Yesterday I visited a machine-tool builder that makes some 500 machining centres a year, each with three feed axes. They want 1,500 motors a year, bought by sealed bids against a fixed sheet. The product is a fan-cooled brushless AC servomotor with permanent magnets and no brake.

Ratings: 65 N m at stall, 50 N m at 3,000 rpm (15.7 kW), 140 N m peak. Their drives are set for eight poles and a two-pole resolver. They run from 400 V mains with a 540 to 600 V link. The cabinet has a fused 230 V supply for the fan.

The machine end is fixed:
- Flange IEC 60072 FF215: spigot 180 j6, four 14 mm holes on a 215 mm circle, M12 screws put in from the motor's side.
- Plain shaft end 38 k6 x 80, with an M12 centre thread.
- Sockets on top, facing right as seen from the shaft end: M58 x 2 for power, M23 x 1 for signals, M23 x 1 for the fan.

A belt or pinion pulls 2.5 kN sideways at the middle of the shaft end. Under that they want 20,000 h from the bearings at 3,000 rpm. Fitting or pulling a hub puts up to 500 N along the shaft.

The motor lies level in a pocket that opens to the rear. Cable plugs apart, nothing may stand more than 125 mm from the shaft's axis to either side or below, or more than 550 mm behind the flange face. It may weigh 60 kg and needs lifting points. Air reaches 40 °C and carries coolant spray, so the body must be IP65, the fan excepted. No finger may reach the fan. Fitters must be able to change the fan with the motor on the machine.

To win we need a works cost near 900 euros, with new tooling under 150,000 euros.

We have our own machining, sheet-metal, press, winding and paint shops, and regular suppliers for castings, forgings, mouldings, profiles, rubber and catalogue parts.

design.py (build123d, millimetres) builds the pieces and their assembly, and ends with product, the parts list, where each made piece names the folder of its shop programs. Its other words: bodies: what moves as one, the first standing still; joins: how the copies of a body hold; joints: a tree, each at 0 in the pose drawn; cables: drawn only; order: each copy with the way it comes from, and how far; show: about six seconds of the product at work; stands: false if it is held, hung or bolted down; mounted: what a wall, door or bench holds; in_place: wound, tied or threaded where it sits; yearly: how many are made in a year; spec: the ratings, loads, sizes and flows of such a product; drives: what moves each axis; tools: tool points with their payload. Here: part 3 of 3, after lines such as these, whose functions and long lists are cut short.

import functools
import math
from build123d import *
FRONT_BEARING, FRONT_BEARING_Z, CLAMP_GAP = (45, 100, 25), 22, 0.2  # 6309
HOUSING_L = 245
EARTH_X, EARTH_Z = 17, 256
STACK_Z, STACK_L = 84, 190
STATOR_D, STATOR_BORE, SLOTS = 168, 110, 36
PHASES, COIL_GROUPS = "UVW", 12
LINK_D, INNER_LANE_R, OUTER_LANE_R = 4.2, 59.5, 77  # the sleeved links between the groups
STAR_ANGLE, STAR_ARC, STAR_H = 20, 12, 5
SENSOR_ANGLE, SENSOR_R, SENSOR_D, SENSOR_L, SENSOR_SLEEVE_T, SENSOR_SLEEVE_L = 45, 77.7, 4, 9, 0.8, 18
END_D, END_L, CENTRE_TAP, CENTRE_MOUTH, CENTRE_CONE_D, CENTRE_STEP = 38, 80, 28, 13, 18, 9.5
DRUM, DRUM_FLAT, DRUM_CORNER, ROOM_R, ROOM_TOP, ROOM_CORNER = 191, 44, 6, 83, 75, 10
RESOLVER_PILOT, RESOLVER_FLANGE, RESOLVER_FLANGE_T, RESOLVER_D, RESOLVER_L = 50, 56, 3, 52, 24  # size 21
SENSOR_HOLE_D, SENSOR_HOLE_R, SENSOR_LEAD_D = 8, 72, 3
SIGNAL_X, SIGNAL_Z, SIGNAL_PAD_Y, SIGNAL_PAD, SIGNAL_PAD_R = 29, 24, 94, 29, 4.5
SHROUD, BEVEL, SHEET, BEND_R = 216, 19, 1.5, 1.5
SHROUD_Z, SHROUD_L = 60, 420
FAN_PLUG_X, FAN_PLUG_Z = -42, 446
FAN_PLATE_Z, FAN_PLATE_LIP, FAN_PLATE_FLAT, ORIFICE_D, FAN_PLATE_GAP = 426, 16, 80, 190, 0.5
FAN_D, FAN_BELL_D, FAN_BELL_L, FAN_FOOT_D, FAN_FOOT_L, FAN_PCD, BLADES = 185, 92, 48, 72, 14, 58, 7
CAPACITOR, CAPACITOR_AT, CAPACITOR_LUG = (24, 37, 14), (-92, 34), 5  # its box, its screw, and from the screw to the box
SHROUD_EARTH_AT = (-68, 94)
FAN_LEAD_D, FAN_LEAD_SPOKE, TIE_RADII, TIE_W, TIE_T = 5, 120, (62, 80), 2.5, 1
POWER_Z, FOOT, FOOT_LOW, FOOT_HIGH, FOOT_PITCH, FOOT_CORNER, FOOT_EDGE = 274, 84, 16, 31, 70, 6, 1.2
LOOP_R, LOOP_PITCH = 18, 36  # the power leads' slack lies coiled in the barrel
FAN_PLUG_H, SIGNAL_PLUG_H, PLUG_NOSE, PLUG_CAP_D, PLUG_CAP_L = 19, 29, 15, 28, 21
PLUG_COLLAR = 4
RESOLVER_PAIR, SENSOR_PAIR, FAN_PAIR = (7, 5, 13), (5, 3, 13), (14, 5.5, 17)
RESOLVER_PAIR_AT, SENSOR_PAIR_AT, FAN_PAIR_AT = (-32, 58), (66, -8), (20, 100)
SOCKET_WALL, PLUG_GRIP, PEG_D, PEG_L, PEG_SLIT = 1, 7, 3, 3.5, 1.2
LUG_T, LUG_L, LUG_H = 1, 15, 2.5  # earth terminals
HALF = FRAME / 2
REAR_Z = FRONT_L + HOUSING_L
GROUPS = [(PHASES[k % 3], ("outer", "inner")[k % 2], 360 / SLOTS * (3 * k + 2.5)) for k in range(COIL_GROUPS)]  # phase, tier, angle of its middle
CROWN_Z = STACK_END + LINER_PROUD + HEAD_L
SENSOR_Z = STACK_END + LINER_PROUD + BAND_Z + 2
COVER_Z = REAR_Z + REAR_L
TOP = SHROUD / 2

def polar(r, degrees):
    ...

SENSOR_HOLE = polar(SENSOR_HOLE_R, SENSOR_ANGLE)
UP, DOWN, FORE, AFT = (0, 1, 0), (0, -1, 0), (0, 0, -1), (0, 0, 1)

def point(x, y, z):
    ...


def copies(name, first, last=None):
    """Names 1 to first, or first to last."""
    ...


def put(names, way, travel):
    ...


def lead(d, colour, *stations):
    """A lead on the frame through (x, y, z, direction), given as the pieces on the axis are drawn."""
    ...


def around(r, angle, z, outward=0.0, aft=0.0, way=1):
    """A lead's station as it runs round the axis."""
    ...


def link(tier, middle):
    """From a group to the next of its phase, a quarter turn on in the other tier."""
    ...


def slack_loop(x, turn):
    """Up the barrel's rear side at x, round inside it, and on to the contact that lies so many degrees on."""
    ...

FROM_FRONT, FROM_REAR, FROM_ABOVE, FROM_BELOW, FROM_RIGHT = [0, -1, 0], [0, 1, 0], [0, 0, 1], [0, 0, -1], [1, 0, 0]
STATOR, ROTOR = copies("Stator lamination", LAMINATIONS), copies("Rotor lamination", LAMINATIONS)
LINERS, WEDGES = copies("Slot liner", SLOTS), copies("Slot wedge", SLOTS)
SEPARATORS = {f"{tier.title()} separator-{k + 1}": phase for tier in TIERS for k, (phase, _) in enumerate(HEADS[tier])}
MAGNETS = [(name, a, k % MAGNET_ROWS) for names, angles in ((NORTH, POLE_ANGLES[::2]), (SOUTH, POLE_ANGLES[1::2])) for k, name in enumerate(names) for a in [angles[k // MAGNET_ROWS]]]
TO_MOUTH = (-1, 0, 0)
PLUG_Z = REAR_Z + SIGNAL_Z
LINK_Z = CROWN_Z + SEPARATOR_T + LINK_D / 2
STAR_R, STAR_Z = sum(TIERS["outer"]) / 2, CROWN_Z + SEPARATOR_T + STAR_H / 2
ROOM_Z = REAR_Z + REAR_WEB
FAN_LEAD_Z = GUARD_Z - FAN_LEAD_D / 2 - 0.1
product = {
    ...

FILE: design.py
    "joints": [
        {"name": "shaft", "type": "hinge", "on": "frame", "moves": "rotor", "at": point(0, 0, FRONT_BEARING_Z), "axis": [0, 1, 0]},
        {"name": "fan", "type": "hinge", "on": "frame", "moves": "impeller", "at": point(0, 0, FAN_PLATE_Z), "axis": [0, 1, 0]},
    ],
    # 42 turns a phase give 100 V at 1000 rpm and 1.65 N m/A before losses and saturation: 50 N m at 3000 rpm, 65 N m at stall
    "drives": [
        {"joint": "shaft", "by": ["Winding U-1", "North magnet-1"], "rated": 50, "peak": 140, "speed": 3000 * 6, "brake": False},
        {"joint": "fan", "by": ["Fan stator-1", "Fan impeller-1"], "rated": 0.08, "peak": 0.15, "speed": 2600 * 6, "brake": False},
    ],
    "tools": [{"on": "Shaft-1", "at": point(0, 0, -END_L / 2), "payload_kg": 250}],
    # Supplies, all from the cabinet, whose stop circuit brakes the motor and then removes its torque:
    #   inverter, 600 V link, 35 A rated, 42 A at stall, 110 A peak: power connector, leads U, V, W of 6 mm2, four groups a phase joined by sleeved links, star splice; earth to the housing
    #   resolver input, 7 V 50 mA: signal connector, resolver plug, three twisted pairs (excitation, sine, cosine)
    #   temperature input, 2 mA: signal connector, sensor plug, one pair to the sensor on the rear winding head
    #   mains, 230 V 0.3 A, fused and switched in the cabinet: fan connector, fan plug, live, neutral and earth to the fan, two cores on to its capacitor;
    #   the fan's screws earth the guard, and the shroud has an earth lead and screw of its own
    # the cores that run together are drawn as one lead
    "cables": [
        # the power leads reach 25 or more out of the mouth to be crimped, and coil up as the insert goes home
        *[lead(4.5, colour, (*polar(r, angle), CROWN_Z, (0, 1, 0.5)), (polar(r, angle)[0], STATOR_D / 2 + 1, LINK_Z + 0.5, UP), (polar(r, angle)[0] / 3 + x * 2 / 3, HALF + 14, POWER_Z + LOOP_R + 4, (0.1, 1, -0.25)), *slack_loop(x, turn))
          for colour, r, angle, x, turn in (("brown", 65, 95, 6, 225), ("black", 65, 77, 18, 405), ("grey", 70, 86, 12, 315))],
        lead(4, "green", (EARTH_X - LUG_L, HALF + LUG_H, EARTH_Z, TO_MOUTH), (-12, HALF + 8, POWER_Z - 2, (0, 0.5, 1)), (-3, HALF + 26, POWER_Z + LOOP_R - 1, (0.3, 1, 0.2)), *slack_loop(-1, 135)),
        # a phase's lead enters its group at the top; links run on from there, and the last three groups end in the star
        *[link(tier, middle) for _, tier, middle in GROUPS[1:-2]],
        lead(LINK_D, "white", around(73, -14, CROWN_Z, 0.3, 0.3), around(OUTER_LANE_R, 1, LINK_Z), around(STAR_R + 1.5, STAR_ANGLE, STAR_Z, -0.2)),
        lead(LINK_D, "white", around(60, 4, CROWN_Z, 0.4, 0.3), around(STAR_R - 2.5, STAR_ANGLE, STAR_Z, 0.4)),
        lead(LINK_D, "white", around(STAR_R, STAR_ANGLE + STAR_ARC, STAR_Z), around(STAR_R, 46, CROWN_Z, 0, -0.3)),
        # the signal connector's tails end in the two sockets; the sensor's plug is passed through the shield before that goes home
        lead(4.5, "grey", (SIGNAL_X - 2.5, SIGNAL_PAD_Y + SIGNAL_PLUG_H, PLUG_Z, DOWN), (SIGNAL_X - 2.5, ROOM_TOP, PLUG_Z, DOWN), (8, RESOLVER_PAIR_AT[1], PLUG_Z - 7, (-1, 0, -0.35)),
             (RESOLVER_PAIR_AT[0] + RESOLVER_PAIR[0] / 2 + SOCKET_WALL, RESOLVER_PAIR_AT[1], ROOM_Z + 3.5, TO_MOUTH)),
        lead(4.5, "grey", (*RESOLVER_PAIR_AT, ROOM_Z + RESOLVER_PAIR[2] + PLUG_GRIP, AFT), (*polar(55, 130), COVER_Z + 2, (*polar(1, -110), 0)), (*polar(RESOLVER_D / 2, 175), PLUG_Z + 6, (0.8, -0.3, -0.4))),
        lead(SENSOR_LEAD_D, "white", (SIGNAL_X + 3, SIGNAL_PAD_Y + SIGNAL_PLUG_H, PLUG_Z, DOWN), (SIGNAL_X + 3, ROOM_TOP, PLUG_Z, DOWN), around(77, SENSOR_ANGLE, ROOM_Z + 8, 0, -0.3, -1),
             (SENSOR_PAIR_AT[0], SENSOR_PAIR_AT[1] + SENSOR_PAIR[0] / 2 + SOCKET_WALL, ROOM_Z + 3.5, DOWN)),
        lead(SENSOR_LEAD_D, "white", (*polar(SENSOR_R, SENSOR_ANGLE), SENSOR_Z + SENSOR_L, AFT), (*polar(SENSOR_R, SENSOR_ANGLE), SENSOR_Z + SENSOR_SLEEVE_L - SENSOR_SLEEVE_T, AFT), (*SENSOR_HOLE, REAR_Z - 1.5, AFT),
             (*SENSOR_HOLE, PLUG_Z, AFT), around(SENSOR_HOLE_R, 19, COVER_Z + 3, way=-1), (*SENSOR_PAIR_AT, ROOM_Z + SENSOR_PAIR[2] + PLUG_GRIP, FORE)),
        # the fan connector's tail ends in the socket; the fan's lead, tied along a spoke, is plugged while the guard stands 60 off
        lead(3, "black", (FAN_PLUG_X + 2.5, TOP + FAN_PLUG_H, FAN_PLUG_Z, DOWN), (FAN_PLUG_X + 2.5, TOP - PLUG_COLLAR, FAN_PLUG_Z, DOWN), (FAN_PLUG_X + 14, FAN_PAIR_AT[1] - 6, FAN_PLUG_Z, (1, 0.1, 0)),
             (FAN_PAIR_AT[0] - FAN_PAIR[0] / 2 - SOCKET_WALL, FAN_PAIR_AT[1], FAN_PLATE_Z + SHEET + 5, (1, 0, -0.2))),
        lead(FAN_LEAD_D, "black", (*FAN_PAIR_AT, FAN_PLATE_Z + SHEET + FAN_PAIR[2] + PLUG_GRIP, AFT), (FAN_PAIR_AT[0] - 19, FAN_PAIR_AT[1], FAN_LEAD_Z, TO_MOUTH), (FAN_PAIR_AT[0] - 48, FAN_PAIR_AT[1] - 1, FAN_LEAD_Z, (-1, -0.25, 0)),
             *[(*polar(r, FAN_LEAD_SPOKE), FAN_LEAD_Z, (*polar(-1, FAN_LEAD_SPOKE), 0)) for r in (TIE_RADII[1] + TIE_W, FAN_FOOT_D / 2)]),
        lead(3.5, "black", (CAPACITOR_AT[0] + CAPACITOR[0] / 2, CAPACITOR_AT[1] + 2 * CAPACITOR_LUG, FAN_LEAD_Z - 3, (1, 0, 0)), (*polar(FAN_FOOT_D / 2, 150), FAN_LEAD_Z - 3, (*polar(-1, 150), 0))),
        lead(2.5, "green", (FAN_PLUG_X - 3, TOP + FAN_PLUG_H, FAN_PLUG_Z, DOWN), (FAN_PLUG_X - 3, TOP - PLUG_COLLAR, FAN_PLUG_Z, DOWN), (FAN_PLUG_X - 3, SHROUD_EARTH_AT[1], FAN_PLUG_Z - 8, FORE),
             (SHROUD_EARTH_AT[0] + LUG_L, SHROUD_EARTH_AT[1], FAN_PLATE_Z + SHEET + LUG_H, TO_MOUTH)),
    ],
    "order": [
        put("Housing-1", FROM_ABOVE, 10),
        put("Dowel-1", FROM_FRONT, 15), put("Dowel-2", FROM_REAR, 15), put("Dowel-3", FROM_BELOW, 20),
        {"group": "stator", "steps": [
            *[put(name, FROM_REAR, 5) for name in STATOR],
            put(LINERS, FROM_REAR, STACK_L + 10),
            *[step for phase in PHASES for step in ({"put": [f"Winding {phase}-1"], "in_place": "wound"}, {"put": [name for name in SEPARATORS if SEPARATORS[name] == phase], "in_place": "wound"})],
            put(WEDGES, FROM_REAR, STACK_L + 40),
            put("Star splice-1", FROM_REAR, 10), put("Sensor sleeve-1", FROM_REAR, 25), put("Temperature sensor-1", FROM_REAR, 25)]},
        put("@stator", FROM_REAR, HOUSING_L + 30), put("Lead sleeve-1", FROM_ABOVE, 25),
        {"group": "rotor", "steps": [
            put("Shaft-1", FROM_ABOVE, 10), put("Balancing plate-1", FROM_REAR, 295),
            {"group": "rotor stack", "steps": [put(name, FROM_REAR, 5) for name in ROTOR]},
            put("@rotor stack", FROM_REAR, 285),
            *[put(name, [-polar(1, a)[0], 0, polar(1, a)[1]], 20) for name, a, _ in MAGNETS],
            put("Balancing plate-2", FROM_REAR, 95), put("Stack nut-1", FROM_REAR, 90),
            {"put": ["Bandage-1"], "in_place": "wound"},
            put(["Rear bearing inner-1", "Rear bearing outer-1"], FROM_REAR, 70),
            # the fixed bearing is clamped in its shield on the bench; both go onto the shaft by a sleeve that bears on the inner ring
            {"group": "front shield", "steps": [
                put("Front shield-1", FROM_ABOVE, 10), put(["Front bearing inner-1", "Front bearing outer-1"], FROM_REAR, 70),
                put("Bearing retainer-1", FROM_REAR, 45), put(copies("Retainer screw", 4), FROM_REAR, 55), put("Front O-ring-1", FROM_REAR, 15)]},
            put("@front shield", FROM_FRONT, 170), put("Circlip-1", FROM_FRONT, 110),
            {"group": "bearing cover", "steps": [put("Bearing cover-1", FROM_ABOVE, 10), put("Cover O-ring-1", FROM_REAR, 10)]},
            put("@bearing cover", FROM_FRONT, 105), put(copies("Hub screw", 4), FROM_FRONT, 30), put("Gamma ring-1", FROM_FRONT, 95)]},
        put("@rotor", FROM_FRONT, 315), put(copies("Shield screw", 4), FROM_FRONT, 105),
        {"group": "rear shield", "steps": [put("Rear shield-1", FROM_ABOVE, 10), put("Wave spring-1", FROM_FRONT, 30), put("Seat O-ring-1", FROM_FRONT, 20), put("Rear O-ring-1", FROM_FRONT, 25)]},
        put("@rear shield", FROM_REAR, 70), put(copies("Shield screw", 5, 8), FROM_REAR, 65), put("Grommet-1", FROM_REAR, 45),
        put(["Resolver rotor-1", "Resolver stator-1"], FROM_REAR, 40), put("Resolver nut-1", FROM_REAR, 15),
        put(copies("Resolver clamp", 3), FROM_REAR, 35), put(copies("Clamp screw", 3), FROM_REAR, 40),
        put("Signal connector-1", FROM_ABOVE, 10), put(copies("Connector screw", 4), FROM_ABOVE, 55), put("Dust cap-1", FROM_RIGHT, 25),
        put(["Resolver socket-1", "Sensor socket-1"], FROM_REAR, 40), put(["Resolver plug-1", "Sensor plug-1"], FROM_REAR, 30),
        put("Cover gasket-1", FROM_REAR, 10), put("Resolver cover-1", FROM_REAR, 10), put(copies("Cover screw", 4), FROM_REAR, 25),
        {"group": "bracket", "steps": [put("Lifting bracket-1", FROM_ABOVE, 10), put("Weld nut-1", FROM_BELOW, 35)]},
        put("@bracket", FROM_REAR, 10), put(copies("Bracket screw", 2), FROM_REAR, 70),
        put("Earth lug-1", FROM_ABOVE, 10), put("Earth washer-1", FROM_ABOVE, 10), put("Earth screw-1", FROM_ABOVE, 15), put("Connector gasket-1", FROM_ABOVE, 10),
        # the empty shell goes over the leads; they are drawn out of its mouth and crimped, and the insert takes them back in
        put("Power connector-1", FROM_ABOVE, 20), put(copies("Long foot screw", 2) + copies("Short foot screw", 2), FROM_ABOVE, 90), put("Power insert-1", FROM_RIGHT, 50), put("Power cap-1", FROM_RIGHT, 30),
        put(copies("Shroud spacer", 4), FROM_BELOW, 15),
        {"group": "shroud", "steps": [
            put("Shroud-1", FROM_ABOVE, 10), put(copies("Strip nut", 2), FROM_BELOW, 10),
            {"group": "fan plate", "steps": [put("Fan plate-1", FROM_ABOVE, 10), put([*copies("Pillar nut", 4), "Earth nut-1"], FROM_FRONT, 20)]},
            put("@fan plate", FROM_REAR, 75), put("Shroud floor-1", FROM_BELOW, 10),
            put("Rating plate-1", FROM_RIGHT, 10), put(copies("Rivet", 4), FROM_RIGHT, 10),
            put("Fan connector-1", FROM_ABOVE, 10), put(copies("Connector screw", 5, 8), FROM_ABOVE, 45), put(copies("Connector nut", 4), FROM_BELOW, 10), put("Dust cap-2", FROM_RIGHT, 25),
            put("Shroud earth lug-1", FROM_REAR, 60), put("Serrated washer-5", FROM_REAR, 60), put("Shroud earth screw-1", FROM_REAR, 65),
            put("Fan socket-1", FROM_REAR, 60), put(copies("Guard pillar", 4), FROM_REAR, 65)]},
        put("@shroud", FROM_REAR, 360), put(copies("Shroud screw", 4), FROM_BELOW, 15),
        put("Cross strip-1", FROM_ABOVE, 10), put(copies("Strip screw", 2), FROM_ABOVE, 15),
        {"group": "fan", "steps": [
            put("Fan guard-1", FROM_ABOVE, 10), put("Capacitor nut-1", FROM_REAR, 10), put("Capacitor-1", FROM_FRONT, 15), put("Capacitor screw-1", FROM_FRONT, 25),
            put(["Fan stator-1", "Fan impeller-1"], FROM_FRONT, 20), put(copies("Serrated washer", 4), FROM_REAR, 10), put(copies("Fan screw", 4), FROM_REAR, 15),
            {"put": copies("Cable tie", 2), "in_place": "tied"}]},
        put("Fan plug-1", FROM_REAR, 50), put("@fan", FROM_REAR, 80), put(copies("Shroud screw", 5, 8), FROM_REAR, 15),
        put(copies("Eye bolt", 2), FROM_ABOVE, 20),
    ],
    "show": [
        {"move": {"fan": 720}, "seconds": 1},
        {"move": {"shaft": 1080, "fan": 2160}, "seconds": 2},
        {"move": {"shaft": 270, "fan": 3240}, "seconds": 1.5},
        {"move": {"shaft": 720, "fan": 4320}, "seconds": 1.5},
    ],
    "stands": False,
    "mounted": ["Front shield-1"],
    "spec": {
        "grams": 45000, "size": [SHROUD, END_L + SHROUD_Z + SHROUD_L, None], "volts": 400, "watts": 15700,
        "mates": [["Front shield-1", "PCD 215"], ["Shaft-1", "M12"]],
        "loads": [{"on": "Shaft-1", "newtons": 2500, "way": [0, 0, -1], "at": point(0, 0, -END_L / 2)}, {"joint": "shaft", "newton_metres": 140}],
    },
}
